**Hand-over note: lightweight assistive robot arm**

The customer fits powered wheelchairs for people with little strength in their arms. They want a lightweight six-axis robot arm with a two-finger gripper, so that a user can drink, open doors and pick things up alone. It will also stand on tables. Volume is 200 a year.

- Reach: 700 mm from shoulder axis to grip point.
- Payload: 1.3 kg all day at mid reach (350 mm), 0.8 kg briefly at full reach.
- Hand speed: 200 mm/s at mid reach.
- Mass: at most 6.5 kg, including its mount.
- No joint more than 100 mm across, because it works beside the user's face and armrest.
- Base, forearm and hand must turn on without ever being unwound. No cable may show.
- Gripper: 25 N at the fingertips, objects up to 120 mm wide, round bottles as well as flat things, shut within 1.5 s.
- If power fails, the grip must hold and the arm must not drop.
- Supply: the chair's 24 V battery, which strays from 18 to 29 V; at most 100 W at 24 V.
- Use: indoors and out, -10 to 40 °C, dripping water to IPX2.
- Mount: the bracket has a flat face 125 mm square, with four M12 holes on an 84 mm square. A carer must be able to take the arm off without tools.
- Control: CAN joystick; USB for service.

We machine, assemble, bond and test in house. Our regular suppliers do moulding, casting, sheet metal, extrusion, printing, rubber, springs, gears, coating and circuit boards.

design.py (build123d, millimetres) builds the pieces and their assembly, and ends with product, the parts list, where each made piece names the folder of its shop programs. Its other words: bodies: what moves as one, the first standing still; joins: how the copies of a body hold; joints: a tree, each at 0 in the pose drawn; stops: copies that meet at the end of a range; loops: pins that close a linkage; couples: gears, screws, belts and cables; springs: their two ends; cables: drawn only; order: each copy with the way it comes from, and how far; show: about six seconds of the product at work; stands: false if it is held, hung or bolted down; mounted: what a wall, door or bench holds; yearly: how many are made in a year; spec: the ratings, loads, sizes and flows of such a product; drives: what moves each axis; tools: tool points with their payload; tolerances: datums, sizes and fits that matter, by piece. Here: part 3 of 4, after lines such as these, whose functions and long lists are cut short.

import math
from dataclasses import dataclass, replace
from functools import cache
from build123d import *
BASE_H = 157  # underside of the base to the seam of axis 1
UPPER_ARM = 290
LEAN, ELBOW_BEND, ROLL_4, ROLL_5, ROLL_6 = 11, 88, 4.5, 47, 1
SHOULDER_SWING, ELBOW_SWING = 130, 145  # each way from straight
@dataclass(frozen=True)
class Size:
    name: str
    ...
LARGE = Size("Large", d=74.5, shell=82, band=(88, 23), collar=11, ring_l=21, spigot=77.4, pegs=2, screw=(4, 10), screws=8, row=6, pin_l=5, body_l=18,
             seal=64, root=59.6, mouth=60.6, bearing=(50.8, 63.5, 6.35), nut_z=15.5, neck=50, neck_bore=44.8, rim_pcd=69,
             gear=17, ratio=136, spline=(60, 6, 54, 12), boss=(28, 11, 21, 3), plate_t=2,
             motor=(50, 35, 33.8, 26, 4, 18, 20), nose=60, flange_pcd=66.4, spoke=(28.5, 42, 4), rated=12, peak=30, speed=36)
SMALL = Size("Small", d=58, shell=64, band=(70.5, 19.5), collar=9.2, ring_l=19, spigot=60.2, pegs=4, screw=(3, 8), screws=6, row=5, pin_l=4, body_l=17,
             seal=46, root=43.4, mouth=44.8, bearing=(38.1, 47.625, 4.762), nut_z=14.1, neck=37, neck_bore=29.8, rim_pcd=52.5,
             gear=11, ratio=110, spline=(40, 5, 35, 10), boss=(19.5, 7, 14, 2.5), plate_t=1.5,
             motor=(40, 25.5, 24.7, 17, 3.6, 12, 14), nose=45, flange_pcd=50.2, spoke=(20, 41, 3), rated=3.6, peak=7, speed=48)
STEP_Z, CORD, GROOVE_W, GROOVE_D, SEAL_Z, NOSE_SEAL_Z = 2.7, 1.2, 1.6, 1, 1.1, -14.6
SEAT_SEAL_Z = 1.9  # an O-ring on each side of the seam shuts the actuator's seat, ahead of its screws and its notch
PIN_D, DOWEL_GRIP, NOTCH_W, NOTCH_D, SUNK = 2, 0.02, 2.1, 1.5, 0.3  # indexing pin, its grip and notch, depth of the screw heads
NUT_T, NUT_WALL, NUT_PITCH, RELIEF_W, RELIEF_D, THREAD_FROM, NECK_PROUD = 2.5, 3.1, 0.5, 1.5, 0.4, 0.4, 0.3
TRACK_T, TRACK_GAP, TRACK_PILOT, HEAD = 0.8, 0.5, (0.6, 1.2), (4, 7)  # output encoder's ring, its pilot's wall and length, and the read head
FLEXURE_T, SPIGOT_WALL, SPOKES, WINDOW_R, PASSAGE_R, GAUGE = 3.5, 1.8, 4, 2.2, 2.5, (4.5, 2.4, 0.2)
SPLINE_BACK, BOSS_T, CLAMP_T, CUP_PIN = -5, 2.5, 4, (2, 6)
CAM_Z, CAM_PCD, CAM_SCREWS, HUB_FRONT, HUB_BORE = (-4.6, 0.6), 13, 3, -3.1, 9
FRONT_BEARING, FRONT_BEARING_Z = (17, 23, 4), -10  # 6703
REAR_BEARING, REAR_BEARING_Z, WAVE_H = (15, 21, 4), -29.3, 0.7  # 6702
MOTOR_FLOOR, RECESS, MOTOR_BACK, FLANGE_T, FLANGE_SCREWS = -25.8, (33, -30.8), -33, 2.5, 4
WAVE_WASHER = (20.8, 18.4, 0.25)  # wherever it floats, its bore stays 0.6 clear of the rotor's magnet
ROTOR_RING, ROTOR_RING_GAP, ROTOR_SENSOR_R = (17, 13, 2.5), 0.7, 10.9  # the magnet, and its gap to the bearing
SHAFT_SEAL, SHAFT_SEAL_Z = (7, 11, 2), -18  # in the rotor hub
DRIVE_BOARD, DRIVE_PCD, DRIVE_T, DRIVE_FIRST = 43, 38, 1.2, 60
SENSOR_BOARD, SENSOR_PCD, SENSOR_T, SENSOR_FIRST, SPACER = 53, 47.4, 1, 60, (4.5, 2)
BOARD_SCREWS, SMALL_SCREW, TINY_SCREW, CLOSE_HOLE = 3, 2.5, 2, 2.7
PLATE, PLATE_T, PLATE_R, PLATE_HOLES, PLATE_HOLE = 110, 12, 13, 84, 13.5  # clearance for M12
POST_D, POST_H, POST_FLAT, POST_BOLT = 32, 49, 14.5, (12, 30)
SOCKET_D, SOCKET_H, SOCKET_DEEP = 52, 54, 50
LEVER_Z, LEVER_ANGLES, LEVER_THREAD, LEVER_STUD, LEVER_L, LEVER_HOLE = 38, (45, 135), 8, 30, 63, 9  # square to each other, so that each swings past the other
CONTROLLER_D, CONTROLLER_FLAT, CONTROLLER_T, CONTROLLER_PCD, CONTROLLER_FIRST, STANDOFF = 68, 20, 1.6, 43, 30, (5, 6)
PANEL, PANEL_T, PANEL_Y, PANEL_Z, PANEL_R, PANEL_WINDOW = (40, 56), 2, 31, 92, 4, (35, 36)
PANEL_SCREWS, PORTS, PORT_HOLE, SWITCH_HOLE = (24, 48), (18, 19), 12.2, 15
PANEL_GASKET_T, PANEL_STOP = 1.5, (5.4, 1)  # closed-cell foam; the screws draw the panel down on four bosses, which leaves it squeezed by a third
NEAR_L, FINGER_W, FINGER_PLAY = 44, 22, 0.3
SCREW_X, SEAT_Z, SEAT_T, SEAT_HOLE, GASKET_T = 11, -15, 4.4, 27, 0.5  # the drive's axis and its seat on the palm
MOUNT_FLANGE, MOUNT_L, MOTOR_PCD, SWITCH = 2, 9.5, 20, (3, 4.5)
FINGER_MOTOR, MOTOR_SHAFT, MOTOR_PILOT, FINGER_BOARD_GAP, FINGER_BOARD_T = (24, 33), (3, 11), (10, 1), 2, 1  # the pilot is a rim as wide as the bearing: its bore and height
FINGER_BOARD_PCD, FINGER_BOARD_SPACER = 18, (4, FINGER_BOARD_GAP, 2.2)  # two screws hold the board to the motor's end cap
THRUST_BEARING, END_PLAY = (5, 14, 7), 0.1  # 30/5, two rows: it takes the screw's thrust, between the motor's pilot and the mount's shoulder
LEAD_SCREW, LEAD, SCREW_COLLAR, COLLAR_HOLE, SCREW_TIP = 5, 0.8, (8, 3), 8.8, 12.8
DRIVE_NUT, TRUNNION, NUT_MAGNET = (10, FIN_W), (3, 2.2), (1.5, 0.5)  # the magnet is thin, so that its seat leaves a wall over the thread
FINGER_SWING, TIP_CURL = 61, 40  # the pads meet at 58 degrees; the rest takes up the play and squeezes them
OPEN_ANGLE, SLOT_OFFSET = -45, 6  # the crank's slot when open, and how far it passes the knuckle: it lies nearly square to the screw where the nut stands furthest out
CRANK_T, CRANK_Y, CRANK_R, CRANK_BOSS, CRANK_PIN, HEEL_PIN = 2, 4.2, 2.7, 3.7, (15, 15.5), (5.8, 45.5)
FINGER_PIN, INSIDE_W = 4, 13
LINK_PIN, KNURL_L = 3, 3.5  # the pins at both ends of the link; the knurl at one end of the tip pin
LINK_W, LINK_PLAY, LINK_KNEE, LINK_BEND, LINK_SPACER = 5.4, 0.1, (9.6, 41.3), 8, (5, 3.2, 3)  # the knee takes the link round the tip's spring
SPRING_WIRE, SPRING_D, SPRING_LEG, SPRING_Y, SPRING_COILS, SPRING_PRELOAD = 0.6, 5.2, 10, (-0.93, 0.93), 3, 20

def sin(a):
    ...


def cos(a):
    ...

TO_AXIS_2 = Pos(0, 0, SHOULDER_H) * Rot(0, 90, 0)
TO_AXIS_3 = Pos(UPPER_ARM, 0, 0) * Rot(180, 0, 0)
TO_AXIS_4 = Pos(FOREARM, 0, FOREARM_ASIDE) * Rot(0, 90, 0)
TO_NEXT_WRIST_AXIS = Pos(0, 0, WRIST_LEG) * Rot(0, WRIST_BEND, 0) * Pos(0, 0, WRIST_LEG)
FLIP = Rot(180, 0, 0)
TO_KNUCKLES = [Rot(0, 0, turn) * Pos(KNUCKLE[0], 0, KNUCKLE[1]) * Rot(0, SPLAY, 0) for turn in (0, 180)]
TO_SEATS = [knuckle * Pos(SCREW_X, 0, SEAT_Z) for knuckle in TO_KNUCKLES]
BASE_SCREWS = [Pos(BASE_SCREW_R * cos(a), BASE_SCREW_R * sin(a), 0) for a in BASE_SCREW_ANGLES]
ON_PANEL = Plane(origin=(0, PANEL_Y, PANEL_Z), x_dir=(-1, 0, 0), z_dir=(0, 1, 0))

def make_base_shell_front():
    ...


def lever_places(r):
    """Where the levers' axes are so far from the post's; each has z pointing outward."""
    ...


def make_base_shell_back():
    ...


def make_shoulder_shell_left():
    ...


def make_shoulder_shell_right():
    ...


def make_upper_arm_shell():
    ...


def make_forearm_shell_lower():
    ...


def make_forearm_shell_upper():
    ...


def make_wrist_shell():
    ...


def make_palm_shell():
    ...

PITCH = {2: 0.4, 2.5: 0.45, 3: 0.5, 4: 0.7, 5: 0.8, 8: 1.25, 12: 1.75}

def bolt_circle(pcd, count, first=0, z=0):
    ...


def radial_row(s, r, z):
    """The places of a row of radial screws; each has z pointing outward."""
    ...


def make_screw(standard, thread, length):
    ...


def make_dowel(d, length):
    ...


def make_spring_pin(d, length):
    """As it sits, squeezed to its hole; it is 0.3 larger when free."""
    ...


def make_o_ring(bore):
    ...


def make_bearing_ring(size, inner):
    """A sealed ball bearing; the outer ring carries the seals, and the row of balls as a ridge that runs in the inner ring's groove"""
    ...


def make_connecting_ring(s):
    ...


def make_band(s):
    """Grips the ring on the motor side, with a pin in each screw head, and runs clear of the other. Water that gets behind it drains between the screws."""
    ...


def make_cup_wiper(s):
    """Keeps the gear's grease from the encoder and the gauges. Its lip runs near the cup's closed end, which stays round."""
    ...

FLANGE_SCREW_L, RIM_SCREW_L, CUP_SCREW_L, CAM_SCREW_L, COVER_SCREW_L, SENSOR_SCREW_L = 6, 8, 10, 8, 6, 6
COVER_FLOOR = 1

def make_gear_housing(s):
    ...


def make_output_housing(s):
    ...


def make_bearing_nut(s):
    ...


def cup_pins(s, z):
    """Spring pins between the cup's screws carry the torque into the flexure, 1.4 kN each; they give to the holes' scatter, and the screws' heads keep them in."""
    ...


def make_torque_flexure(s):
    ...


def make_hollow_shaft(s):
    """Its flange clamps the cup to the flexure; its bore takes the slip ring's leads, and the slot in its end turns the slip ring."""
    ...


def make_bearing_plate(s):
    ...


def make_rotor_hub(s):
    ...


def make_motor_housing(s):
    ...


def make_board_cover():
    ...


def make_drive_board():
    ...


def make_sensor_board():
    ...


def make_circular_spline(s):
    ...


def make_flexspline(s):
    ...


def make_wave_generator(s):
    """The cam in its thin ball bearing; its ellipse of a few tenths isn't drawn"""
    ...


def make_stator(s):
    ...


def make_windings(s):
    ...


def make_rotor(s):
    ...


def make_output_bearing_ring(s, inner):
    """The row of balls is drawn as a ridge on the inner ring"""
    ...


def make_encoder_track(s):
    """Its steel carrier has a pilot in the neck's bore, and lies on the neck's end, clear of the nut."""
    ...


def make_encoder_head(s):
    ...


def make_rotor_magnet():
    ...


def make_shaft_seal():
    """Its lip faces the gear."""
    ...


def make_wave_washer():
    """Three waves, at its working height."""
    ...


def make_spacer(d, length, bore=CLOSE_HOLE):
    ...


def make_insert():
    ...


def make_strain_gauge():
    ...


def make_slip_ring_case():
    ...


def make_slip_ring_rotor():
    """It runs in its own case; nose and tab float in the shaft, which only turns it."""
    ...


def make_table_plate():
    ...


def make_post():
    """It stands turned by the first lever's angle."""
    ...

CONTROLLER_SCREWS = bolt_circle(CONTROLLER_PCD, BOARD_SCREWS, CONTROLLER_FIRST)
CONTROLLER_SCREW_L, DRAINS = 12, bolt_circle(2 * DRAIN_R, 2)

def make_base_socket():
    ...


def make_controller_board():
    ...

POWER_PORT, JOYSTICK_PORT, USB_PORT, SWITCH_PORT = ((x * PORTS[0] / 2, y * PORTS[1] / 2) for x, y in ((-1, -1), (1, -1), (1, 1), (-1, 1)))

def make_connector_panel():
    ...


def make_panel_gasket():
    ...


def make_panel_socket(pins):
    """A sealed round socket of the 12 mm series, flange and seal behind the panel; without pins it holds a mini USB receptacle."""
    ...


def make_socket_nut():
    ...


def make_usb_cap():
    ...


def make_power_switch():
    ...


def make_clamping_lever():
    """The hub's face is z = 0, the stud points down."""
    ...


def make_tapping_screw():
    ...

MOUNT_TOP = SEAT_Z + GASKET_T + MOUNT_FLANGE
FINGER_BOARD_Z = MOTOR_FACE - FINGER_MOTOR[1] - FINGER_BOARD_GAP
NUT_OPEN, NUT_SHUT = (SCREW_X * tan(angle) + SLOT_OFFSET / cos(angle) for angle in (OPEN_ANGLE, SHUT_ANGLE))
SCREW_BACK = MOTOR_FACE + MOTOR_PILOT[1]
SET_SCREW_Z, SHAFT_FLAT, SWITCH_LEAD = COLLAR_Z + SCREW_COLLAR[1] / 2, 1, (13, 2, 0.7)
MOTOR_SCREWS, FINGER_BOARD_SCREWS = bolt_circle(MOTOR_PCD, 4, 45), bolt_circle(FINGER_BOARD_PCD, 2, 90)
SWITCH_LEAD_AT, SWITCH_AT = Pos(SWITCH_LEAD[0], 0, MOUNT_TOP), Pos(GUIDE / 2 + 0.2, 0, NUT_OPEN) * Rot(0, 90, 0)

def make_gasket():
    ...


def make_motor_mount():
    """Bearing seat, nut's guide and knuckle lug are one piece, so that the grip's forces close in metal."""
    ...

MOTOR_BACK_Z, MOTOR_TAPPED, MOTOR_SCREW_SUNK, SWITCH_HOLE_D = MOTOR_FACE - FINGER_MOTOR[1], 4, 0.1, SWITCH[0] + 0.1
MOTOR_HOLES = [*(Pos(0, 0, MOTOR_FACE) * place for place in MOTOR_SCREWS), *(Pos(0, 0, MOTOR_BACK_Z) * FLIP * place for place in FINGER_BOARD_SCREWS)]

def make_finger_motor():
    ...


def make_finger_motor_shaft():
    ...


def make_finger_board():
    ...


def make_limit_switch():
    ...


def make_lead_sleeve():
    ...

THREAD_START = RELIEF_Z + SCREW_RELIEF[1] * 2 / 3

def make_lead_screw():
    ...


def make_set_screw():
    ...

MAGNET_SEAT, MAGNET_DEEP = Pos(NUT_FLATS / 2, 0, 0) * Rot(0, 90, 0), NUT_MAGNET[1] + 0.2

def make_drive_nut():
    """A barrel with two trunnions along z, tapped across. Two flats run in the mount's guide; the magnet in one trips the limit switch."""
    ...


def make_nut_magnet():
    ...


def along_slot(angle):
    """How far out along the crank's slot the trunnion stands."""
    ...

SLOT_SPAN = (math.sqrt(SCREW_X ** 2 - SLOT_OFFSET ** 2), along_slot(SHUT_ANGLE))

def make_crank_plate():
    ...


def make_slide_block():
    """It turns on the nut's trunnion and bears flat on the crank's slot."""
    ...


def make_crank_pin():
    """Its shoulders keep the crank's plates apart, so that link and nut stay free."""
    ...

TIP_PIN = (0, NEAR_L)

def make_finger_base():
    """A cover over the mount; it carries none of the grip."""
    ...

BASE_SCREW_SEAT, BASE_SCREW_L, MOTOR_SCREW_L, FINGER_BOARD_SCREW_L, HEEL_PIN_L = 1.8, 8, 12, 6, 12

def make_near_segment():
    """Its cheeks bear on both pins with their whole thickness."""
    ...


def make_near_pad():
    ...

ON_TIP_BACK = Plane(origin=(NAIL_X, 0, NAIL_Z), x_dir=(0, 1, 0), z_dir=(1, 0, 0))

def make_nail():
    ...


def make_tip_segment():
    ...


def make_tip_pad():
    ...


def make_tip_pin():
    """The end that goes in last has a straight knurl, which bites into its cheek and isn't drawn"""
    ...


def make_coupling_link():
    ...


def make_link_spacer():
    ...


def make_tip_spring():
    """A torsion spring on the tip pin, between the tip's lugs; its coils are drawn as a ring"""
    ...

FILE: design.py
# ---------------------------------------------------------------- The chain of axes
@dataclass(frozen=True)
class Joint:
    name: str
    size: Size
    number: int  # from the base out
    on: str
    moves: str
    seat: Location  # on the link before
    angle: float
    clock: tuple  # where the indexing pins stand, on the motor side and the output side
    range: tuple
    clasp: int  # where the band's clasp stands, in screw pitches

    @property
    def link(self):
        return self.seat * Rot(0, 0, self.angle)

    @property
    def case(self):
        return self.seat * Rot(0, 0, self.clock[0])

    @property
    def out(self):
        return self.link * Rot(0, 0, self.clock[1])

    @property
    def band(self):
        return self.case * Rot(0, 0, 360 * self.clasp / self.size.screws)

    @property
    def rings(self):
        return [self.case * FLIP, self.out]

    def own(self, name, count=1):
        """Its copies of a piece that comes in two sizes."""
        return numbered(f"{self.size.name} {name}", (self.number - 1) % 3, count)

    def common(self, name, count=1):
        """Its copies of a piece that all six actuators share."""
        return numbered(name, self.number - 1, count)


def numbered(name, unit, count=1):
    return [f"{name}-{unit * count + k + 1}" for k in range(count)]


ENDLESS = ()  # the slip ring lets the joint turn all round; the controller starts its count afresh at each turn
BASE = Pos(0, 0, PLATE_T)
J1 = Joint("base turn", LARGE, 1, "base", "shoulder link", BASE * Pos(0, 0, BASE_H), 90, (180, 180), ENDLESS, 6)
J2 = Joint("shoulder", LARGE, 2, "shoulder link", "upper arm", J1.link * TO_AXIS_2, 180 + LEAN, (0, 0), (-SHOULDER_SWING - LEAN, SHOULDER_SWING - LEAN), 0)
J3 = Joint("elbow", LARGE, 3, "upper arm", "forearm", J2.link * TO_AXIS_3, ELBOW_BEND, (180, 0), (-ELBOW_SWING - ELBOW_BEND, ELBOW_SWING - ELBOW_BEND), 6)
J4 = Joint("forearm roll", SMALL, 4, "forearm", "first wrist link", J3.link * TO_AXIS_4, 90 + ROLL_4, (180, 180), ENDLESS, 3)
J5 = Joint("wrist", SMALL, 5, "first wrist link", "second wrist link", J4.link * TO_NEXT_WRIST_AXIS, ROLL_5, (90, 180), ENDLESS, 5)
J6 = Joint("hand roll", SMALL, 6, "second wrist link", "hand", J5.link * TO_NEXT_WRIST_AXIS, ROLL_6, (90, 90), ENDLESS, 3)
BIG, LITTLE = (J1, J2, J3), (J4, J5, J6)
JOINTS = BIG + LITTLE
FINGERS = [J6.link * knuckle for knuckle in TO_KNUCKLES]
FINGER_DRIVES = [finger * Pos(SCREW_X, 0, 0) for finger in FINGERS]
PALM_SEATS = [J6.link * seat for seat in TO_SEATS]
ON_BACK = BASE * Location(ON_PANEL.offset(PANEL_STOP[1]))
ACROSS = Rot(90, 0, 0)  # lays a piece's z across the finger
CONTROLLER_Z = SOCKET_H + STANDOFF[1]
COVER_Z = MOTOR_BACK - DRIVE_T


def sensor_z(s):
    return s.out_z + FLEXURE_T + SPACER[1]


def ring_screws(j):
    s = j.size
    return [ring * place for ring in j.rings for place in radial_row(s, s.shell / 2 - SUNK, s.row)]


def ring_pins(j):
    s = j.size
    return [ring * Pos(s.shell / 2 - 0.05 - s.pin_l, 0, s.row) * Rot(0, 90, 0) for ring in j.rings]


def spline_screws(j):
    s = j.size
    return [j.case * place * FLIP for place in bolt_circle(s.spline[2], s.screws, 0, SPLINE_BACK - s.plate_t)]


def flange_screws(j):
    return [j.case * place * FLIP for place in bolt_circle(j.size.flange_pcd, FLANGE_SCREWS, 45, -j.size.body_l - FLANGE_T)]


def on_flexure(j, pcd, count, first, above=0):
    return [j.out * place for place in bolt_circle(pcd, count, first, j.size.out_z + FLEXURE_T + above)]


def gauges(j):
    return on_flexure(j, sum(j.size.spoke[:2]) / 2, 2, 45)


def pin_across(finger, at, length):
    return finger * Pos(at[0], length / 2, at[1]) * ACROSS


if __name__ == "__main__":
    upper_arm_shell, wrist_shell, palm_shell = make_upper_arm_shell(), make_wrist_shell(), make_palm_shell()
    board_cover, drive_board, sensor_board, strain_gauge = make_board_cover(), make_drive_board(), make_sensor_board(), make_strain_gauge()
    slip_ring_case, slip_ring_rotor, socket_nut, lever, tapping_screw = make_slip_ring_case(), make_slip_ring_rotor(), make_socket_nut(), make_clamping_lever(), make_tapping_screw()
    gasket, motor_mount, finger_motor, motor_shaft, finger_board = make_gasket(), make_motor_mount(), make_finger_motor(), make_finger_motor_shaft(), make_finger_board()
    limit_switch, lead_screw, set_screw, drive_nut, crank_plate = make_limit_switch(), make_lead_screw(), make_set_screw(), make_drive_nut(), make_crank_plate()
    finger_base, near_segment, near_pad, tip_segment, tip_pad = make_finger_base(), make_near_segment(), make_near_pad(), make_tip_segment(), make_tip_pad()
    nail, coupling_link, tip_spring, nut_magnet = make_nail(), make_coupling_link(), make_tip_spring(), make_nut_magnet()
    link_spacer, lead_sleeve, slide_block, crank_pin, tip_pin = make_link_spacer(), make_lead_sleeve(), make_slide_block(), make_crank_pin(), make_tip_pin()
    assembly = Compound(children=[
        Location() * make_table_plate(),  # Table plate-1
        BASE * Rot(0, 0, LEVER_ANGLES[0]) * make_post(),  # Post-1
        Pos(0, 0, SUNK) * FLIP * make_screw("ISO10642", *POST_BOLT),  # Post bolt-1
        BASE * make_base_socket(),  # Base socket-1
        BASE * make_base_shell_front(),  # Front base shell-1
        BASE * make_base_shell_back(),  # Back base shell-1
        *[BASE * place * Rot(0, 0, 180) * lever for place in lever_places(POST_FLAT + LEVER_STUD)],  # Clamping lever
        *[BASE * Pos(0, 0, SOCKET_H) * place * make_spacer(*STANDOFF) for place in CONTROLLER_SCREWS],  # Controller spacer
        BASE * Pos(0, 0, CONTROLLER_Z) * make_controller_board(),  # Controller board-1
        *[BASE * Pos(0, 0, CONTROLLER_Z + CONTROLLER_T) * place * make_screw("ISO7380", SMALL_SCREW, CONTROLLER_SCREW_L) for place in CONTROLLER_SCREWS],  # Controller screw
        BASE * Location(ON_PANEL) * make_panel_gasket(),  # Panel gasket-1
        ON_BACK * make_connector_panel(),  # Connector panel-1
        *[ON_BACK * Pos(0, 0, PANEL_T) * place * tapping_screw for place in GridLocations(*PANEL_SCREWS, 2, 2)],  # Panel screw
        ON_BACK * Pos(*POWER_PORT) * make_panel_socket(4),  # Power socket-1
        ON_BACK * Pos(*JOYSTICK_PORT) * make_panel_socket(6),  # Joystick socket-1
        ON_BACK * Pos(*USB_PORT) * make_panel_socket(0),  # USB socket-1
        *[ON_BACK * Pos(*port) * socket_nut for port in (POWER_PORT, JOYSTICK_PORT, USB_PORT)],  # Socket nut
        ON_BACK * Pos(*USB_PORT) * make_usb_cap(),  # USB cap-1
        ON_BACK * Pos(*SWITCH_PORT, PANEL_T) * make_power_switch(),  # Power switch-1
        J1.link * make_shoulder_shell_left(),  # Left shoulder shell-1
        J1.link * make_shoulder_shell_right(),  # Right shoulder shell-1
        *[J2.link * end * upper_arm_shell for end in (Location(), Pos(UPPER_ARM, 0, 0) * Rot(0, 0, 180))],  # Upper arm shell
        J3.link * make_forearm_shell_lower(),  # Lower forearm shell-1
        J3.link * make_forearm_shell_upper(),  # Upper forearm shell-1
        *[j.link * end * wrist_shell for j in (J4, J5) for end in (Location(), TO_NEXT_WRIST_AXIS * FLIP)],  # Wrist shell
        *[J6.link * Rot(0, 0, turn) * palm_shell for turn in (0, 180)],  # Palm shell
        *[ring * make_connecting_ring(LARGE) for j in BIG for ring in j.rings],  # Large connecting ring
        *[place * make_dowel(PIN_D, LARGE.pin_l) for j in BIG for place in ring_pins(j)],  # Large indexing pin
        *[place * make_screw("ISO10642", *LARGE.screw) for j in BIG for place in ring_screws(j)],  # Large ring screw with thread lock
        *[j.band * make_band(LARGE) for j in BIG],  # Large band
        *[j.case * make_gear_housing(LARGE) for j in BIG],  # Large gear housing
        *[j.out * make_output_housing(LARGE) for j in BIG],  # Large output housing
        *[j.case * make_motor_housing(LARGE) for j in BIG],  # Large motor housing
        *[j.case * Pos(0, 0, SEAL_Z) * make_o_ring(LARGE.seal) for j in BIG],  # Large seam O-ring
        *[place * Pos(0, 0, SEAT_SEAL_Z) * make_o_ring(LARGE.d - 2 * GROOVE_D) for j in BIG for place in j.rings],  # Large seat O-ring
        *[j.case * Pos(0, 0, NOSE_SEAL_Z) * make_o_ring(LARGE.nose - 2 * GROOVE_D) for j in BIG],  # Large motor O-ring
        *[j.case * make_output_bearing_ring(LARGE, True) for j in BIG],  # Large output bearing inner ring
        *[j.out * make_output_bearing_ring(LARGE, False) for j in BIG],  # Large output bearing outer ring
        *[j.case * make_bearing_nut(LARGE) for j in BIG],  # Large bearing nut
        *[j.case * make_encoder_track(LARGE) for j in BIG],  # Large output encoder ring
        *[j.out * make_encoder_head(LARGE) for j in BIG],  # Large output encoder head
        *[j.out * make_torque_flexure(LARGE) for j in BIG],  # Large torque flexure
        *[place * make_screw("ISO7380", SMALL_SCREW, RIM_SCREW_L) for j in BIG for place in on_flexure(j, LARGE.rim_pcd, LARGE.screws, LARGE.first)],  # Large rim screw with thread lock
        *[j.out * make_hollow_shaft(LARGE) for j in BIG],  # Large hollow shaft
        *[place * make_screw("ISO7380", LARGE.boss[3], CUP_SCREW_L) for j in BIG for place in on_flexure(j, LARGE.boss[2], LARGE.screws, 0)],  # Large cup screw with thread lock
        *[j.out * make_flexspline(LARGE) for j in BIG],  # Large flexspline
        *[j.out * place * make_spring_pin(*CUP_PIN) for j in BIG for place in cup_pins(LARGE, LARGE.out_z - BOSS_T)],  # Large cup pin
        *[j.case * make_cup_wiper(LARGE) for j in BIG],  # Large cup wiper
        *[j.case * make_circular_spline(LARGE) for j in BIG],  # Large circular spline
        *[j.case * make_wave_generator(LARGE) for j in BIG],  # Large wave generator
        *[j.case * make_bearing_plate(LARGE) for j in BIG],  # Large bearing plate
        *[place * make_screw("ISO7380", SMALL_SCREW, LARGE.spline[3]) for j in BIG for place in spline_screws(j)],  # Large spline screw with thread lock
        *[j.case * make_rotor_hub(LARGE) for j in BIG],  # Large rotor hub
        *[j.case * make_rotor(LARGE) for j in BIG],  # Large motor rotor
        *[j.case * make_stator(LARGE) for j in BIG],  # Large motor stator
        *[j.case * make_windings(LARGE) for j in BIG],  # Large motor windings
        *[ring * make_connecting_ring(SMALL) for j in LITTLE for ring in j.rings],  # Small connecting ring
        *[place * make_dowel(PIN_D, SMALL.pin_l) for j in LITTLE for place in ring_pins(j)],  # Small indexing pin
        *[place * make_screw("ISO10642", *SMALL.screw) for j in LITTLE for place in ring_screws(j)],  # Small ring screw with thread lock
        *[j.band * make_band(SMALL) for j in LITTLE],  # Small band
        *[j.case * make_gear_housing(SMALL) for j in LITTLE],  # Small gear housing
        *[j.out * make_output_housing(SMALL) for j in LITTLE],  # Small output housing
        *[j.case * make_motor_housing(SMALL) for j in LITTLE],  # Small motor housing
        *[j.case * Pos(0, 0, SEAL_Z) * make_o_ring(SMALL.seal) for j in LITTLE],  # Small seam O-ring
        *[place * Pos(0, 0, SEAT_SEAL_Z) * make_o_ring(SMALL.d - 2 * GROOVE_D) for j in LITTLE for place in j.rings],  # Small seat O-ring
        *[j.case * Pos(0, 0, NOSE_SEAL_Z) * make_o_ring(SMALL.nose - 2 * GROOVE_D) for j in LITTLE],  # Small motor O-ring
        *[j.case * make_output_bearing_ring(SMALL, True) for j in LITTLE],  # Small output bearing inner ring
        *[j.out * make_output_bearing_ring(SMALL, False) for j in LITTLE],  # Small output bearing outer ring
        *[j.case * make_bearing_nut(SMALL) for j in LITTLE],  # Small bearing nut
        *[j.case * make_encoder_track(SMALL) for j in LITTLE],  # Small output encoder ring
        *[j.out * make_encoder_head(SMALL) for j in LITTLE],  # Small output encoder head
        *[j.out * make_torque_flexure(SMALL) for j in LITTLE],  # Small torque flexure
        *[place * make_screw("ISO7380", SMALL_SCREW, RIM_SCREW_L) for j in LITTLE for place in on_flexure(j, SMALL.rim_pcd, SMALL.screws, SMALL.first)],  # Small rim screw with thread lock
        *[j.out * make_hollow_shaft(SMALL) for j in LITTLE],  # Small hollow shaft
        *[place * make_screw("ISO7380", SMALL.boss[3], CUP_SCREW_L) for j in LITTLE for place in on_flexure(j, SMALL.boss[2], SMALL.screws, 0)],  # Small cup screw with thread lock
        *[j.out * make_flexspline(SMALL) for j in LITTLE],  # Small flexspline
        *[j.out * place * make_spring_pin(*CUP_PIN) for j in LITTLE for place in cup_pins(SMALL, SMALL.out_z - BOSS_T)],  # Small cup pin
        *[j.case * make_cup_wiper(SMALL) for j in LITTLE],  # Small cup wiper
        *[j.case * make_circular_spline(SMALL) for j in LITTLE],  # Small circular spline
        *[j.case * make_wave_generator(SMALL) for j in LITTLE],  # Small wave generator
        *[j.case * make_bearing_plate(SMALL) for j in LITTLE],  # Small bearing plate
        *[place * make_screw("ISO7380", SMALL_SCREW, SMALL.spline[3]) for j in LITTLE for place in spline_screws(j)],  # Small spline screw with thread lock
        *[j.case * make_rotor_hub(SMALL) for j in LITTLE],  # Small rotor hub
        *[j.case * make_rotor(SMALL) for j in LITTLE],  # Small motor rotor

        *[j.case * make_stator(SMALL) for j in LITTLE],  # Small motor stator
        *[j.case * make_windings(SMALL) for j in LITTLE],  # Small motor windings
        *[j.case * make_rotor_magnet() for j in JOINTS],  # Rotor encoder ring
        *[j.case * make_shaft_seal() for j in JOINTS],  # Shaft seal
        *[j.case * Pos(0, 0, FRONT_BEARING_Z) * make_bearing_ring(FRONT_BEARING, False) for j in JOINTS],  # Front bearing outer ring
        *[j.case * Pos(0, 0, FRONT_BEARING_Z) * make_bearing_ring(FRONT_BEARING, True) for j in JOINTS],  # Front bearing inner ring
        *[j.case * Pos(0, 0, REAR_BEARING_Z) * make_bearing_ring(REAR_BEARING, False) for j in JOINTS],  # Rear bearing outer ring
        *[j.case * Pos(0, 0, REAR_BEARING_Z) * make_bearing_ring(REAR_BEARING, True) for j in JOINTS],  # Rear bearing inner ring
        *[j.case * Pos(0, 0, REAR_BEARING_Z - WAVE_H) * make_wave_washer() for j in JOINTS],  # Wave washer
        *[j.case * place * make_screw("ISO4762", TINY_SCREW, CAM_SCREW_L) for j in JOINTS for place in bolt_circle(CAM_PCD, CAM_SCREWS, 0, CAM_Z[1])],  # Cam screw with thread lock
        *[place * make_screw("ISO7380", SMALL_SCREW, FLANGE_SCREW_L) for j in JOINTS for place in flange_screws(j)],  # Flange screw with thread lock
        *[j.case * Pos(0, 0, MOTOR_BACK) * FLIP * drive_board for j in JOINTS],  # Drive board
        *[j.case * slip_ring_case for j in JOINTS],  # Slip ring case
        *[j.out * slip_ring_rotor for j in JOINTS],  # Slip ring rotor
        *[j.case * Pos(0, 0, COVER_Z) * FLIP * board_cover for j in JOINTS],  # Board cover
        *[j.case * place * FLIP * make_screw("ISO4762", TINY_SCREW, COVER_SCREW_L) for j in JOINTS for place in bolt_circle(DRIVE_PCD, BOARD_SCREWS, DRIVE_FIRST, COVER_Z - COVER_FLOOR)],  # Cover screw
        *[gauges(j)[0] * strain_gauge for j in JOINTS],  # Strain gauge
        *[gauges(j)[1] * strain_gauge for j in JOINTS],  # Second strain gauge
        *[place * make_spacer(*SPACER) for j in JOINTS for place in on_flexure(j, SENSOR_PCD, BOARD_SCREWS, SENSOR_FIRST)],  # Board spacer
        *[j.out * Pos(0, 0, sensor_z(j.size)) * sensor_board for j in JOINTS],  # Sensor board
        *[place * make_screw("ISO7380", SMALL_SCREW, SENSOR_SCREW_L) for j in JOINTS for place in on_flexure(j, SENSOR_PCD, BOARD_SCREWS, SENSOR_FIRST, SPACER[1] + SENSOR_T)],  # Board screw
        *[seat * place * make_insert() for seat in PALM_SEATS for place in BASE_SCREWS],  # Palm insert
        *[seat * gasket for seat in PALM_SEATS],  # Gasket
        *[drive * motor_mount for drive in FINGER_DRIVES],  # Motor mount
        *[drive * finger_motor for drive in FINGER_DRIVES],  # Finger motor
        *[drive * motor_shaft for drive in FINGER_DRIVES],  # Finger motor shaft
        *[drive * Pos(0, 0, MOUNT_TOP - MOTOR_SCREW_SUNK) * place * make_screw("ISO10642", TINY_SCREW, MOTOR_SCREW_L) for drive in FINGER_DRIVES for place in MOTOR_SCREWS],  # Motor screw
        *[drive * Pos(0, 0, FINGER_BOARD_Z) * FLIP * finger_board for drive in FINGER_DRIVES],  # Finger board
        *[drive * Pos(0, 0, FINGER_BOARD_Z) * place * make_spacer(*FINGER_BOARD_SPACER) for drive in FINGER_DRIVES for place in FINGER_BOARD_SCREWS],  # Finger board spacer
        *[drive * Pos(0, 0, FINGER_BOARD_Z - FINGER_BOARD_T) * FLIP * place * make_screw("ISO4762", TINY_SCREW, FINGER_BOARD_SCREW_L) for drive in FINGER_DRIVES for place in FINGER_BOARD_SCREWS],  # Finger board screw
        *[drive * limit_switch for drive in FINGER_DRIVES],  # Limit switch
        *[drive * SWITCH_LEAD_AT * lead_sleeve for drive in FINGER_DRIVES],  # Lead sleeve
        *[drive * Pos(0, 0, SCREW_BACK) * make_bearing_ring(THRUST_BEARING, False) for drive in FINGER_DRIVES],  # Screw bearing outer ring
        *[drive * Pos(0, 0, SCREW_BACK) * make_bearing_ring(THRUST_BEARING, True) for drive in FINGER_DRIVES],  # Screw bearing inner ring
        *[drive * lead_screw for drive in FINGER_DRIVES],  # Lead screw
        *[drive * Pos(SHAFT_FLAT + 3, 0, SET_SCREW_Z) * Rot(0, 90, 0) * set_screw for drive in FINGER_DRIVES],  # Set screw
        *[drive * Pos(0, 0, NUT_OPEN) * ACROSS * drive_nut for drive in FINGER_DRIVES],  # Drive nut
        *[drive * Pos(0, 0, NUT_OPEN) * ACROSS * MAGNET_SEAT * Pos(0, 0, -MAGNET_DEEP) * nut_magnet for drive in FINGER_DRIVES],  # Nut magnet
        *[finger * finger_base for finger in FINGERS],  # Finger base
        *[drive * Pos(0, 0, MOUNT_TOP + BASE_SCREW_SEAT) * place * make_screw("ISO4762", SMALL_SCREW, BASE_SCREW_L) for drive in FINGER_DRIVES for place in BASE_SCREWS],  # Finger base screw
        *[finger * Pos(0, y, 0) * ACROSS * crank_plate for finger in FINGERS for y in (-CRANK_Y, CRANK_Y + CRANK_T)],  # Crank plate
        *[drive * Pos(0, y, NUT_OPEN) * ACROSS * Rot(0, 0, OPEN_ANGLE) * slide_block for drive in FINGER_DRIVES for y in (-CRANK_Y, CRANK_Y + CRANK_T)],  # Slide block
        *[pin_across(finger, CRANK_PIN, 0) * crank_pin for finger in FINGERS],  # Crank pin
        *[pin_across(finger, (0, 0), FINGER_W) * make_dowel(FINGER_PIN, FINGER_W) for finger in FINGERS],  # Knuckle pin
        *[pin_across(finger, TIP_PIN, FINGER_W) * tip_pin for finger in FINGERS],  # Tip pin
        *[pin_across(finger, HEEL_PIN, HEEL_PIN_L) * make_dowel(LINK_PIN, HEEL_PIN_L) for finger in FINGERS],  # Heel pin
        *[finger * Pos(0, CRANK_T / 2, 0) * ACROSS * coupling_link for finger in FINGERS],  # Coupling link
        *[finger * Pos(0, side * (CRANK_T + CRANK_Y * 2) / 4, 0) * pin_across(Location(), CRANK_PIN, LINK_SPACER[2]) * link_spacer for finger in FINGERS for side in (-1, 1)],  # Link spacer
        *[finger * near_segment for finger in FINGERS],  # Near finger segment
        *[finger * near_pad for finger in FINGERS],  # Near finger pad
        *[finger * tip_segment for finger in FINGERS],  # Finger tip
        *[finger * tip_pad for finger in FINGERS],  # Finger tip pad
        *[finger * Location(ON_TIP_BACK) * nail for finger in FINGERS],  # Finger nail
        *[finger * tip_spring for finger in FINGERS],  # Tip spring
    ])


# ---------------------------------------------------------------- Product
X, Y, Z = (1, 0, 0), (0, 1, 0), (0, 0, 1)
BACK_X, BACK_Y, BACK_Z = (-1, 0, 0), (0, -1, 0), (0, 0, -1)


def at(place, x=0, y=0, z=0):
    return [round(v, 4) for v in (place * Pos(x, y, z)).position]


def way(place, direction=Z):
    return [round(v, 6) for v in ((place * Pos(*direction)).position - place.position).normalized()]


def made(name, material, finish, **more):
    return {name: {"folder": name.lower().replace(" ", "_"), "material": material, "finish": finish, **more}}


def bought(name, sold_as, material=None, finish=None, grams=None, **more):
    facts = {"bought": sold_as, "material": material, "finish": finish, "grams": grams, **more}
    return {name: {key: value for key, value in facts.items() if value is not None}}


def hardened_pin(name, d, length):
    return bought(name, f"hardened dowel pin {d} m6 x {length}, ISO 8734", "hardened stainless steel", "steel")


def thread(male, d, pitch, place, z0, z1):
    return {"male": male, "d": d, "pitch": pitch, "from": at(place, z=z0), "to": at(place, z=z1)}


def put(copies, place=Location(), direction=Z, travel=60, **more):
    return {"put": copies, "from": way(place, direction), "travel": travel, **more}


ALUMINIUM, ANODISED, SHELL, GREY, DARK = "aluminium 6061-T6", "anodised aluminium", ("PA6-GF30", "#0b0b0d paint"), "#9a9ea8 plastic", "#2b2d33 rubber"
# The motors are ordered with twice the stock winding's turns, so that the bridge's 2.5 A gives the peak torque; at full speed and torque they need 17 V.
MOTORS = {LARGE: ("frameless torque motor 50 x 8, bore 26, 24 V, 0.25 N m at 1.7 A", 39.6, 43, 32.5),
          SMALL: ("frameless torque motor 40 x 8, bore 17, 24 V, 0.1 N m at 1.35 A", 29.5, 30, 22.4)}
# The gear sets are made to order: the ratios, cups and hubs are this robot's; the circular splines have the stock outside and bolt circle.
GEARS = {LARGE: ("strain wave reducer, short cup component set 17, 136 to 1, 16 N m", 58, 24, 40), SMALL: ("strain wave reducer, short cup component set 11, 110 to 1, 5 N m", 24, 11, 15)}


def actuator_pieces(s):
    size, (motor, *motor_grams), (gear, *gear_grams) = s.name, MOTORS[s], GEARS[s]
    bearing, encoder = "thin section bearing {} x {} x {}, four-point".format(*s.bearing), f"absolute magnetic ring encoder {2 * s.head_r + HEAD[0]:.0f} mm with read head, 3.3 V"
    neck = lambda male: [thread(male, s.neck, NUT_PITCH, Location(), s.nut_z + (THREAD_FROM if male else 0), s.neck_z if male else s.nut_z + NUT_T)]
    return (made(f"{size} connecting ring", ALUMINIUM, ANODISED) | made(f"{size} band", "silicone", "#9a9ea8 rubber")
            | made(f"{size} gear housing", ALUMINIUM, ANODISED, threads=neck(True)) | made(f"{size} bearing nut", ALUMINIUM, ANODISED, threads=neck(False))
            | made(f"{size} output housing", ALUMINIUM, ANODISED) | made(f"{size} motor housing", ALUMINIUM, ANODISED)
            | made(f"{size} torque flexure", "aluminium 7075-T6", "aluminium") | made(f"{size} hollow shaft", "aluminium 7075-T6", ANODISED)
            | made(f"{size} bearing plate", ALUMINIUM, "aluminium") | made(f"{size} rotor hub", "aluminium 7075-T6", "aluminium")
            | made(f"{size} cup wiper", "rubber NBR", "black rubber")
            | bought(f"{size} indexing pin", f"ISO2338 {PIN_D}x{s.pin_l}") | bought(f"{size} cup pin", "slotted spring pin ISO 8752 {} x {}, heavy duty".format(*CUP_PIN), "spring steel", "blackened steel")
            | bought(f"{size} ring screw with thread lock", "ISO10642 M{}x{}".format(*s.screw))
            | bought(f"{size} rim screw with thread lock", f"ISO7380 M{SMALL_SCREW}x{RIM_SCREW_L}")
            | bought(f"{size} cup screw with thread lock", f"ISO7380 M{s.boss[3]}x{CUP_SCREW_L}")
            | bought(f"{size} spline screw with thread lock", f"ISO7380 M{SMALL_SCREW}x{s.spline[3]}")
            | bought(f"{size} seam O-ring", f"ORING {s.seal}x{CORD}") | bought(f"{size} motor O-ring", f"ORING {s.nose - 2 * GROOVE_D}x{CORD}")
            | bought(f"{size} seat O-ring", f"ORING {s.d - 2 * GROOVE_D}x{CORD}")
            | bought(f"{size} output bearing inner ring", bearing, "bearing steel", "steel") | bought(f"{size} output bearing outer ring", bearing, "bearing steel", "steel")
            | bought(f"{size} output encoder ring", encoder, "bonded ferrite on steel", "dark grey plastic", 3) | bought(f"{size} output encoder head", encoder, "epoxy", "black plastic", 0.4)
            | bought(f"{size} circular spline", gear, "cast iron", "grey steel", gear_grams[0]) | bought(f"{size} flexspline", gear, "alloy steel", "bright steel", gear_grams[1])
            | bought(f"{size} wave generator", gear, "bearing steel", "bright steel", gear_grams[2])
            | bought(f"{size} motor stator", motor, "laminated silicon steel", "steel", motor_grams[0]) | bought(f"{size} motor windings", motor, "copper, potted", "copper", motor_grams[1])
            | bought(f"{size} motor rotor", motor, "steel ring with neodymium magnets", "nickel", motor_grams[2]))


# The slip ring's leads end in four flat plugs, each with 24 V, one signal and ground; they are cut to four lengths, so that the plugs go through the shaft in a row.
SLIP_RING_NAME = "capsule slip ring 8 mm, 12 ways, 1 A a way, with flange pins, drive tab, and leads to four 3-way JST ACH plugs"
# A flat motor of 20 mm, 14 long, gives 7.7 mN m all day and 14.3 at 0.8 A; its two-stage head is 19 long and passes 80 %.
# It is wound to reach its speed on an 18 V battery; the controller holds it to that speed at higher voltages.
FINGER_MOTOR_NAME = "brushless flat motor 20 mm with Hall sensors, 18 V 5 W, and planetary gearbox 13 to 1, 720 rpm, 0.08 N m"
SCREW_BEARING_NAME = "double-row angular contact ball bearing 30/5 2RS, 5 x 14 x 7"
GAUGE_NAME = "shear strain gauge half bridge, 1000 ohm, with 30 mm lead and 3-way"
SOCKET_THREAD = [thread(True, 12, 1, Location(), 0, 9.5)]
pieces = (
    made("Table plate", ALUMINIUM, "black anodised aluminium") | made("Post", ALUMINIUM, "black anodised aluminium") | made("Base socket", ALUMINIUM, "black anodised aluminium")
    | made("Front base shell", *SHELL) | made("Back base shell", *SHELL) | made("Left shoulder shell", *SHELL) | made("Right shoulder shell", *SHELL) | made("Upper arm shell", *SHELL)
    | made("Lower forearm shell", *SHELL) | made("Upper forearm shell", *SHELL) | made("Wrist shell", *SHELL) | made("Palm shell", *SHELL)
    | made("Controller board", "FR4", "green") | made("Connector panel", "aluminium 5052-H32", "black anodised aluminium") | made("Panel gasket", "foam", "black rubber")
    | bought("Post bolt", "ISO10642 M{}x{}".format(*POST_BOLT)) | bought("Controller screw", f"ISO7380 M{SMALL_SCREW}x{CONTROLLER_SCREW_L}") | bought("Panel screw", "TAPPING 2.9x9.5")
    | bought("Clamping lever", "adjustable clamping lever M8 x 30, lever 63 mm", "zinc die casting", "black paint", 85, threads=[thread(True, LEVER_THREAD, PITCH[LEVER_THREAD], Location(), 0, -LEVER_STUD)])
    | bought("Controller spacer", "aluminium round spacer M2.5 x 6, plain, outside 5", "aluminium", "aluminium")
    | bought("Power socket", "circular panel socket GX12, 4 pins, 5 A, sealed, with flange seal", "brass", "nickel", 7, threads=SOCKET_THREAD)
    | bought("Joystick socket", "circular panel socket GX12, 6 pins, sealed, with flange seal", "brass", "nickel", 7, threads=SOCKET_THREAD)
    | bought("USB socket", "mini USB panel socket, M12, with flange seal", "brass", "nickel", 7, threads=SOCKET_THREAD)
    | bought("USB cap", "screw-on sealing cap M12 x 1", "PA6", "black plastic", threads=[thread(False, 12, 1, Location(), PANEL_T + 2.5, 9.5)])
    | bought("Socket nut", "panel nut M12 x 1", "brass", "nickel", threads=[thread(False, 12, 1, Location(), PANEL_T, PANEL_T + 2)])
    | bought("Power switch", "round snap-in rocker switch 15 mm, sealed, with bezel seal, 30 V 6 A", "PA6", "black plastic", 3)
    | actuator_pieces(LARGE) | actuator_pieces(SMALL)
    | made("Drive board", "FR4", "green") | made("Sensor board", "FR4", "green") | made("Board cover", "PA6-GF30", "black plastic")
    | bought("Rotor encoder ring", "encoder ring magnet {} x {} x {}, N42SH, magnetised across".format(*ROTOR_RING), "sintered neodymium", "nickel", 1.8)
    | bought("Shaft seal", "rotary lip seal G {} x {} x {}".format(*SHAFT_SEAL), "rubber NBR", "black rubber", 0.3)
    | bought("Front bearing outer ring", "ball bearing 6703 2RS, 17 x 23 x 4", "bearing steel", "steel") | bought("Front bearing inner ring", "ball bearing 6703 2RS, 17 x 23 x 4", "bearing steel", "steel")
    | bought("Rear bearing outer ring", "ball bearing 6702 2RS, 15 x 21 x 4", "bearing steel", "steel") | bought("Rear bearing inner ring", "ball bearing 6702 2RS, 15 x 21 x 4", "bearing steel", "steel")
    | bought("Wave washer", "wave spring washer for bearing 6702, {} x {} x {}, 20 N".format(*WAVE_WASHER), "spring steel", "bright steel", 0.15, flexible=True)
    | bought("Cam screw with thread lock", f"ISO4762 M{TINY_SCREW}x{CAM_SCREW_L}") | bought("Flange screw with thread lock", f"ISO7380 M{SMALL_SCREW}x{FLANGE_SCREW_L}")
    | bought("Cover screw", f"ISO4762 M{TINY_SCREW}x{COVER_SCREW_L}") | bought("Board screw", f"ISO7380 M{SMALL_SCREW}x{SENSOR_SCREW_L}")
    | bought("Slip ring case", SLIP_RING_NAME, "PBT", "black plastic", 2) | bought("Slip ring rotor", SLIP_RING_NAME, "brass", "gold", 1)
    | bought("Strain gauge", f"{GAUGE_NAME} Molex Pico-EZmate plug", "polyimide", "#b8772a plastic", 0.02)
    | bought("Second strain gauge", f"{GAUGE_NAME} JST SUR plug", "polyimide", "#b8772a plastic", 0.02)
    | bought("Board spacer", "aluminium round spacer M2.5 x 2, plain, outside 4.5", "aluminium", "aluminium")
    | made("Gasket", "rubber EPDM", "black rubber") | made("Motor mount", "aluminium 7075-T6", "black anodised aluminium") | made("Finger board", "FR4", "green")
    | made("Lead screw", "alloy steel 42CrMo4", "blackened steel", threads=[thread(True, LEAD_SCREW, LEAD, Location(), THREAD_START, SCREW_TIP)])
    | made("Drive nut", "brass C360", "brass", threads=[thread(False, LEAD_SCREW, LEAD, ACROSS, -DRIVE_NUT[0] / 2, DRIVE_NUT[0] / 2)])
    | made("Crank plate", "stainless steel 304", "stainless steel") | made("Coupling link", "stainless steel 304", "stainless steel") | made("Finger base", "PA12", GREY)
    | made("Near finger segment", "PA12", GREY) | made("Finger tip", "PA12", GREY) | made("Near finger pad", "rubber NBR", DARK) | made("Finger tip pad", "rubber NBR", DARK)
    | made("Finger nail", "rubber NBR", DARK) | made("Tip spring", "stainless spring steel 301", "stainless steel", flexible=True)
    | bought("Nut magnet", "MAGNET {}x{}".format(*NUT_MAGNET)) | bought("Palm insert", "INSERT M2.5x4") | bought("Motor screw", f"ISO10642 M{TINY_SCREW}x{MOTOR_SCREW_L}") | bought("Set screw", "ISO4026 M2x3")
    | bought("Finger base screw", f"ISO4762 M{SMALL_SCREW}x{BASE_SCREW_L}")
    | bought("Finger motor", FINGER_MOTOR_NAME, "steel", "steel", 62, threads=[thread(False, TINY_SCREW, PITCH[TINY_SCREW], place, 0, -MOTOR_TAPPED) for place in MOTOR_HOLES])
    | bought("Finger board screw", f"ISO4762 M{TINY_SCREW}x{FINGER_BOARD_SCREW_L}") | bought("Finger board spacer", "aluminium round spacer M2 x 2, plain, outside 4", "aluminium", "aluminium")
    | bought("Finger motor shaft", FINGER_MOTOR_NAME, "steel", "bright steel") | bought("Limit switch", "Hall limit switch, round, {} x {}, 3.3 V".format(*SWITCH), "epoxy", "black plastic", 0.2)
    | bought("Screw bearing outer ring", SCREW_BEARING_NAME, "bearing steel", "steel") | bought("Screw bearing inner ring", SCREW_BEARING_NAME, "bearing steel", "steel")
    | bought("Lead sleeve", "silicone sleeving 2 x 0.7, 2 long", "silicone", "black rubber") | bought("Link spacer", "aluminium round spacer M3 x 3, plain, outside 5", "aluminium", "aluminium")
    | made("Crank pin", "alloy steel 42CrMo4", "blackened steel") | made("Slide block", "phosphor bronze", "bronze")
    | hardened_pin("Heel pin", LINK_PIN, HEEL_PIN_L) | hardened_pin("Knuckle pin", FINGER_PIN, FINGER_W) | made("Tip pin", "stainless steel 303", "stainless steel"))

# Every screw that goes into metal, and each bearing nut, is set with thread lock; it also seals the radial holes, which run through, and the cones of their screws' heads.
# The fingers' screws, guides, slide blocks and pins are greased with a lithium grease with PTFE (friction 0.1).
# Each link is dressed and painted after its halves are bonded; the coat is listed with the halves
SHELLS = {"base": ["Back base shell-1", "Front base shell-1"], "shoulder link": ["Left shoulder shell-1", "Right shoulder shell-1"], "upper arm": numbered("Upper arm shell", 0, 2),
          "forearm": ["Lower forearm shell-1", "Upper forearm shell-1"], "first wrist link": numbered("Wrist shell", 0, 2), "second wrist link": numbered("Wrist shell", 1, 2),
          "hand": numbered("Palm shell", 0, 2)}
bodies = {link: list(halves) for link, halves in SHELLS.items()}
joins = [[*halves, "glue"] for halves in SHELLS.values()] + [["Base socket-1", half, "glue"] for half in SHELLS["base"]] + [["Power switch-1", "Connector panel-1", "snap"]]
joints, couples, drives, loops, stops, springs, cables, order = [], [], [], [], [], [], [], []


def add_actuator(j):
    s, own, common = j.size, j.own, j.common
    rings, pins, screws = own("connecting ring", 2), own("indexing pin", 2), own("ring screw with thread lock", 2 * s.screws)
    spline_set, rim_set, cup_set = (own(f"{name} screw with thread lock", s.screws) for name in ("spline", "rim", "cup"))
    flange_set, cam_set = common("Flange screw with thread lock", FLANGE_SCREWS), common("Cam screw with thread lock", CAM_SCREWS)
    cover_set, spacers, board_set = (common(name, BOARD_SCREWS) for name in ("Cover screw", "Board spacer", "Board screw"))
    spring_pins, seat_seals, gauge_set = own("cup pin", s.screws // 2), own("seat O-ring", 2), common("Strain gauge") + common("Second strain gauge")
    both = lambda *names: [copy for name in names for copy in (own(name) if name[0].islower() else common(name))]
    rotor = f"{j.name} rotor"
    bodies[j.on] += [rings[0], pins[0], seat_seals[0], *screws[:s.screws], *spline_set, *flange_set, *cover_set, *both(
        "band", "gear housing", "motor housing", "seam O-ring", "motor O-ring", "output bearing inner ring", "bearing nut", "output encoder ring", "cup wiper", "circular spline", "bearing plate",
        "motor stator", "motor windings", "Front bearing outer ring", "Rear bearing outer ring", "Wave washer", "Drive board", "Slip ring case", "Board cover")]
    bodies[j.moves] += [rings[1], pins[1], seat_seals[1], *screws[s.screws:], *rim_set, *cup_set, *spring_pins, *spacers, *board_set, *gauge_set, *both(
        "output housing", "output bearing outer ring", "output encoder head", "torque flexure", "hollow shaft", "flexspline", "Slip ring rotor", "Sensor board")]
    bodies[rotor] = [*both("rotor hub", "motor rotor", "wave generator", "Rotor encoder ring", "Shaft seal", "Front bearing inner ring", "Rear bearing inner ring"), *cam_set]
    for ring, pin, link in zip(rings, pins, (j.on, j.moves)):
        joins.extend([[pin, ring, "press"], *([ring, half, "glue"] for half in SHELLS[link])])
    joins.append([*both("band"), rings[0], "press"])  # the band holds by its own stretch and its pins in the screw heads
    joins.extend([gauge, *both("torque flexure"), "glue"] for gauge in gauge_set)
    joins.extend([pin, *both("torque flexure"), "press"] for pin in spring_pins)
    # The rear bearing's outer ring slides in the motor housing on the wave washer, so that board and housing come off with their screws.
    joins.extend([*both(a, b), how] for a, b, how in (
        ("motor stator", "motor housing", "glue"), ("motor rotor", "rotor hub", "glue"), ("Rotor encoder ring", "rotor hub", "glue"), ("Shaft seal", "rotor hub", "press"),
        ("output encoder ring", "gear housing", "glue"), ("cup wiper", "gear housing", "glue"),
        ("Front bearing inner ring", "rotor hub", "press"), ("Rear bearing inner ring", "rotor hub", "press"),
        ("Front bearing outer ring", "bearing plate", "glue"),  # with retaining compound; it holds the cam both ways
        ("output bearing outer ring", "output housing", "glue"),  # with retaining compound, as its width strays by more than the flexure's spigot could clamp
        ("Slip ring case", "Drive board", "solder"),  # by the pins in its flange
        ("output encoder head", "Sensor board", "solder")))
    hinge = {"type": "hinge", "on": j.on, "at": at(j.seat), "axis": way(j.seat)}
    joints.extend([{"name": j.name, "moves": j.moves, **({"range": list(j.range)} if j.range else {}), **hinge}, {"name": rotor, "moves": rotor, **hinge}])
    couples.append({"follows": rotor, "drive": j.name, "ratio": -s.ratio, "between": both("wave generator", "flexspline"), "unit": True})
    drives.append({"joint": j.name, "by": both("motor stator", "motor rotor"), "rated": s.rated, "peak": s.peak, "speed": s.speed})
    front, rear = (lambda copies: put(copies, j.seat, Z, 70)), (lambda copies: put(copies, j.seat, BACK_Z, 70))
    order.extend([
        {"group": f"{j.name} output", "steps": [{"put": both("hollow shaft")}, front(both("flexspline")), front(both("torque flexure")), front(spring_pins), front(cup_set), front(gauge_set)]},
        {"group": f"{j.name} front bearing", "steps": [{"put": both("bearing plate")}, rear(both("Front bearing inner ring", "Front bearing outer ring"))]},
        # Each bearing is pressed on by its inner ring; the front one is reached through the plate's bore.
        {"group": rotor, "steps": [{"put": both("rotor hub")}, rear(both("Shaft seal")), (front if s is LARGE else rear)(both("motor rotor")), front([f"@{j.name} front bearing"]),
                                   front(both("wave generator")), front(cam_set), rear(both("Rear bearing inner ring", "Rear bearing outer ring")), rear(both("Rotor encoder ring"))]},
        {"group": f"{j.name} stator", "steps": [{"put": both("motor housing")}, front(both("motor O-ring")), front(both("motor stator", "motor windings")), front(both("Wave washer"))]},
        {"group": f"{j.name} drive board", "steps": [{"put": both("Drive board")}, rear(both("Slip ring case", "Slip ring rotor"))]},
        {"group": f"{j.name} sensor board", "steps": [{"put": both("Sensor board")}, rear(both("output encoder head"))]},
        # Before the rim screws are tightened, the cup's mouth is set to run within 0.02 of the circular spline's seat, with a dial gauge from the open back.
        # The slip ring's four plugs are drawn through the hollow shaft as the drive board goes on, and are plugged once the sensor board is screwed down.
        {"group": f"{j.name} actuator", "steps": [
            {"put": both("gear housing")}, front(both("seam O-ring")), front(both("output housing")), front(both("output bearing inner ring", "output bearing outer ring")),
            front(both("bearing nut")), front(both("cup wiper")), front(both("output encoder ring")), front([f"@{j.name} output"]), front(rim_set), rear(both("circular spline")), rear([f"@{rotor}"]),
            rear(spline_set), rear([f"@{j.name} stator"]), rear(flange_set), rear([f"@{j.name} drive board"]), rear(both("Board cover")), rear(cover_set),
            front(spacers), front([f"@{j.name} sensor board"]), front(board_set), *({"put": [seal], "in_place": "opened"} for seal in seat_seals)]}])  # stretched into their grooves, and greased
    for ring, pin, place, side in zip(rings, pins, j.rings, ("motor", "output")):
        order.append({"group": f"{j.name} {side} ring", "steps": [{"put": [ring]}, put([pin], place, X, 15)]})


def add_finger(k):
    finger, drive, name = FINGERS[k], FINGER_DRIVES[k], f"finger {k + 1}"
    both = lambda *names: [copy for piece in names for copy in numbered(piece, k)]
    inserts, base_set, motor_set, plates, blocks, spacers, board_spacers, board_set = (numbered(piece, k, count) for piece, count in (
        ("Palm insert", 4), ("Finger base screw", 4), ("Motor screw", 4), ("Crank plate", 2), ("Slide block", 2), ("Link spacer", 2), ("Finger board spacer", 2), ("Finger board screw", 2)))
    screw, nut, slider, crank, link, near, tip = (f"{name} {part}" for part in ("screw", "nut", "slide blocks", "crank", "link", "near segment", "tip"))
    bodies["hand"] += [*inserts, *base_set, *motor_set, *board_spacers, *board_set, *both(
        "Gasket", "Motor mount", "Finger motor", "Finger board", "Limit switch", "Lead sleeve", "Screw bearing outer ring", "Finger base", "Knuckle pin")]
    bodies.update({screw: both("Lead screw", "Finger motor shaft", "Set screw", "Screw bearing inner ring"), nut: both("Drive nut", "Nut magnet"), slider: blocks, crank: [*plates, *spacers, *both("Crank pin")],
                   link: both("Coupling link"), near: both("Near finger segment", "Near finger pad", "Tip pin", "Tip spring"), tip: both("Finger tip", "Finger tip pad", "Finger nail", "Heel pin")})
    joins.extend([insert, SHELLS["hand"][(k + n // 2) % 2], "press"] for n, insert in enumerate(inserts))  # knurled, and melted in with a hot iron
    joins.extend([*both("Crank pin"), plate, "press"] for plate in plates)
    joins.extend([*both(a, b), how] for a, b, how in (
        ("Finger board", "Finger motor", "solder"), ("Limit switch", "Motor mount", "glue"), ("Lead sleeve", "Motor mount", "glue"),
        ("Screw bearing inner ring", "Lead screw", "glue"),  # with retaining compound, which holds the pull when the finger opens against a load
        ("Screw bearing outer ring", "Motor mount", "glue"),  # with retaining compound, which keeps water from the palm
        ("Knuckle pin", "Motor mount", "press"),  # with a screw press, into the metal lug; crank and near segment turn on its ends
        ("Tip pin", "Near finger segment", "press"),  # its knurl holds it
        ("Heel pin", "Finger tip", "press"),  # and shut in by the near segment's cheeks
        ("Nut magnet", "Drive nut", "glue"), ("Near finger pad", "Near finger segment", "glue"), ("Finger tip pad", "Finger tip", "glue"), ("Finger nail", "Finger tip", "glue")))
    pivot = lambda x, z: {"at": at(finger, x, 0, z), "axis": way(finger, BACK_Y)}
    # One motor works the whole finger. The near segment falls back and the tip curls only once the near segment meets the object, until the tip meets it too or
    # reaches its stop; the motor's current limit ends the closing, and the Hall switch the opening. The joints in the linkage are given ranges of their own
    joints.extend([
        {"name": screw, "type": "hinge", "on": "hand", "moves": screw, "at": at(drive, z=SCREW_BACK), "axis": way(drive, BACK_Z)},
        {"name": name, "type": "slide", "on": "hand", "moves": nut, "at": at(drive, z=NUT_OPEN), "axis": way(drive), "range": [0, NUT_TRAVEL]},
        {"name": crank, "type": "hinge", "on": "hand", "moves": crank, **pivot(0, 0), "range": [0, FINGER_SWING]},
        {"name": near, "type": "hinge", "on": crank, "moves": near, **pivot(0, 0), "range": [-16, 0]},
        {"name": slider, "type": "slide", "on": crank, "moves": slider, "at": at(drive, z=NUT_OPEN), "axis": way(finger, (cos(OPEN_ANGLE), 0, sin(OPEN_ANGLE))),
         "range": [round(end - along_slot(OPEN_ANGLE), 2) for end in SLOT_SPAN]},
        {"name": link, "type": "hinge", "on": crank, "moves": link, **pivot(*CRANK_PIN), "range": [-20, 0]},
        {"name": tip, "type": "hinge", "on": near, "moves": tip, **pivot(*TIP_PIN), "range": [0, TIP_CURL], "after": {name: NUT_TRAVEL / 2}}])
    couples.append({"follows": screw, "drive": name, "ratio": 360 / LEAD, "between": both("Lead screw", "Drive nut")})
    loops.extend([{"between": [slider, nut], **pivot(SCREW_X, NUT_OPEN)}, {"between": [link, tip], **pivot(*HEEL_PIN)}])
    stops.extend({"joint": tip, "at": end, "between": both("Finger tip", "Near finger segment")} for end in (0, TIP_CURL))
    springs.append({"copy": both("Tip spring")[0], "from": [near, at(finger, SPRING_D / 2, SPRING_Y[1], NEAR_L - SPRING_LEG)], "to": [tip, at(finger, SPRING_D / 2, SPRING_Y[0], NEAR_L + SPRING_LEG)]})
    drives.append({"joint": name, "by": both("Finger motor", "Finger motor shaft"), "rated": thrust(FINGER_TORQUE), "peak": thrust(GRIP_TORQUE), "speed": FINGER_RPM / 60 * LEAD})
    go = lambda copies, direction, **more: put(copies, finger, direction, 70, **more)
    moved = lambda step: [round(v, 4) for v in Vector(at(finger, *step)) - Vector(at(finger))]
    order.extend([
        # The set screw is tightened while the bearing lies on the motor's pilot, so that the gearbox's shaft gets none of the thrust.
        {"group": screw, "steps": [{"put": both("Lead screw")}, go(both("Screw bearing outer ring", "Screw bearing inner ring"), BACK_Z), go(both("Finger motor", "Finger motor shaft"), BACK_Z), go(both("Set screw"), X)]},
        # The board is screwed down before its pins are soldered.
        {"group": f"{name} drive", "steps": [
            {"put": both("Motor mount")}, go([f"@{screw}"], BACK_Z), go(motor_set, Z), go(both("Limit switch"), X), go(both("Lead sleeve"), Z),
            go(board_spacers, BACK_Z), go(both("Finger board"), BACK_Z), go(board_set, BACK_Z), go(both("Gasket"), BACK_Z)]},
        {"group": tip, "steps": [{"put": both("Finger tip")}, go(both("Finger tip pad"), BACK_X), go(both("Finger nail"), X), go(both("Tip spring"), BACK_Z)]},
        {"group": name, "steps": [
            {"put": plates[:1]}, go(both("Crank pin"), Y), go(spacers[:1], Y), go(both("Coupling link"), Y), go(spacers[1:], Y), go(blocks[:1], Y),
            go(both("Drive nut"), Y), go(both("Nut magnet"), X), go(plates[1:], Y), go(blocks[1:], Y),
            {"put": both("Near finger segment"), "path": [moved(step) for step in NEAR_PATH]}, go(both("Near finger pad"), BACK_X),
            go([f"@{tip}"], Z), go(both("Heel pin"), Y, aside={copy: moved(HEEL_ASIDE) for copy in both("Near finger segment", "Near finger pad")}), go(both("Tip pin"), Y)]}])
    # The motor runs while the finger is offered up, and draws the nut on to the screw and into its guide until the knuckle's holes are in line.
    return [go(inserts, Z), go([f"@{name} drive"], Z), go(both("Finger base"), Z), go(base_set, Z), go([f"@{name}"], Z), go(both("Knuckle pin"), Y)]


def closed_link(link, place, inside):
    """The rings are laid in one half shell, and the other half is bonded on."""
    first, second = SHELLS[link]
    return [{"put": [first]}, *(put([f"@{group}"], place, BACK_Y, 90) for group in inside), put([second], place, BACK_Y, 90)]


NUT_TRAVEL = round(NUT_SHUT - NUT_OPEN, 2)
NEAR_PATH = [(-2.3, 0, 12), (0, 0, 58)]  # the near segment's way off the link, along its slanting back wall
HEEL_ASIDE = (0.8, 0, -6)  # the near segment is drawn back so far, to bare the heel pin's hole
FINGER_TORQUE, FINGER_RPM = 0.08, 720
GRIP_TORQUE = 0.15  # at the bridge's limit of 0.8 A, for the moment that a grip takes; the screw then holds it
SCREW_EFFICIENCY = 0.32  # a greased vee thread with a lead angle of 3.3 degrees


def thrust(torque):
    """Newtons on the nut."""
    return round(2000 * math.pi * torque * SCREW_EFFICIENCY / LEAD, -1)


for joint in JOINTS:
    add_actuator(joint)
order += [
    {"group": "panel", "steps": [{"put": ["Connector panel-1"]}, put(["Power socket-1", "Joystick socket-1", "USB socket-1"], direction=BACK_Y),
                                 put(numbered("Socket nut", 0, 3), direction=Y), put(["Power switch-1", "USB cap-1"], direction=Y)]},
    {"group": "base", "steps": [
        {"put": SHELLS["base"][:1]}, put(["Base socket-1"], direction=BACK_Y, travel=90), put([f"@{J1.name} motor ring"], direction=BACK_Y, travel=90),
        put(SHELLS["base"][1:], direction=BACK_Y, travel=90), *(put(copies, travel=BASE_H) for copies in (numbered("Controller spacer", 0, 3), ["Controller board-1"], numbered("Controller screw", 0, 3))),
        put(["Panel gasket-1"], direction=Y), put(["@panel"], direction=Y), put(numbered("Panel screw", 0, 4), direction=Y)]},
    *({"group": a.moves, "steps": closed_link(a.moves, a.link, [f"{a.name} output ring", f"{b.name} motor ring"])} for a, b in zip(JOINTS, JOINTS[1:]))]
fingers_on = add_finger(0) + add_finger(1)
order += [{"group": "hand", "steps": closed_link("hand", J6.link, [f"{J6.name} output ring"]) + fingers_on},
          {"put": ["Table plate-1"]}, put(["Post-1"]), put(["Post bolt-1"], direction=BACK_Z), put(["@base"]),
          *(put([lever], place) for lever, place in zip(numbered("Clamping lever", 0, 2), lever_places(0)))]
for joint in JOINTS:
    row = [put([screw], place, Z, 14) for screw, place in zip(joint.own("ring screw with thread lock", 2 * joint.size.screws), ring_screws(joint))]
    order += [put([f"@{joint.name} actuator"], joint.seat, Z, 45), *row[:joint.size.screws], put([f"@{joint.moves}"], joint.seat, Z, 35), *row[joint.size.screws:],
              {"put": joint.own("band"), "in_place": "opened"}]  # a closed ring: it waits on the link, and is stretched over the screws


def cable(d, finish, *points):
    """points: body, frame, a point in it, and the cable's direction there."""
    cables.append({"d": d, "finish": finish, "through": [[body, at(place, *point), way(place, direction)] for body, place, point, direction in points]})
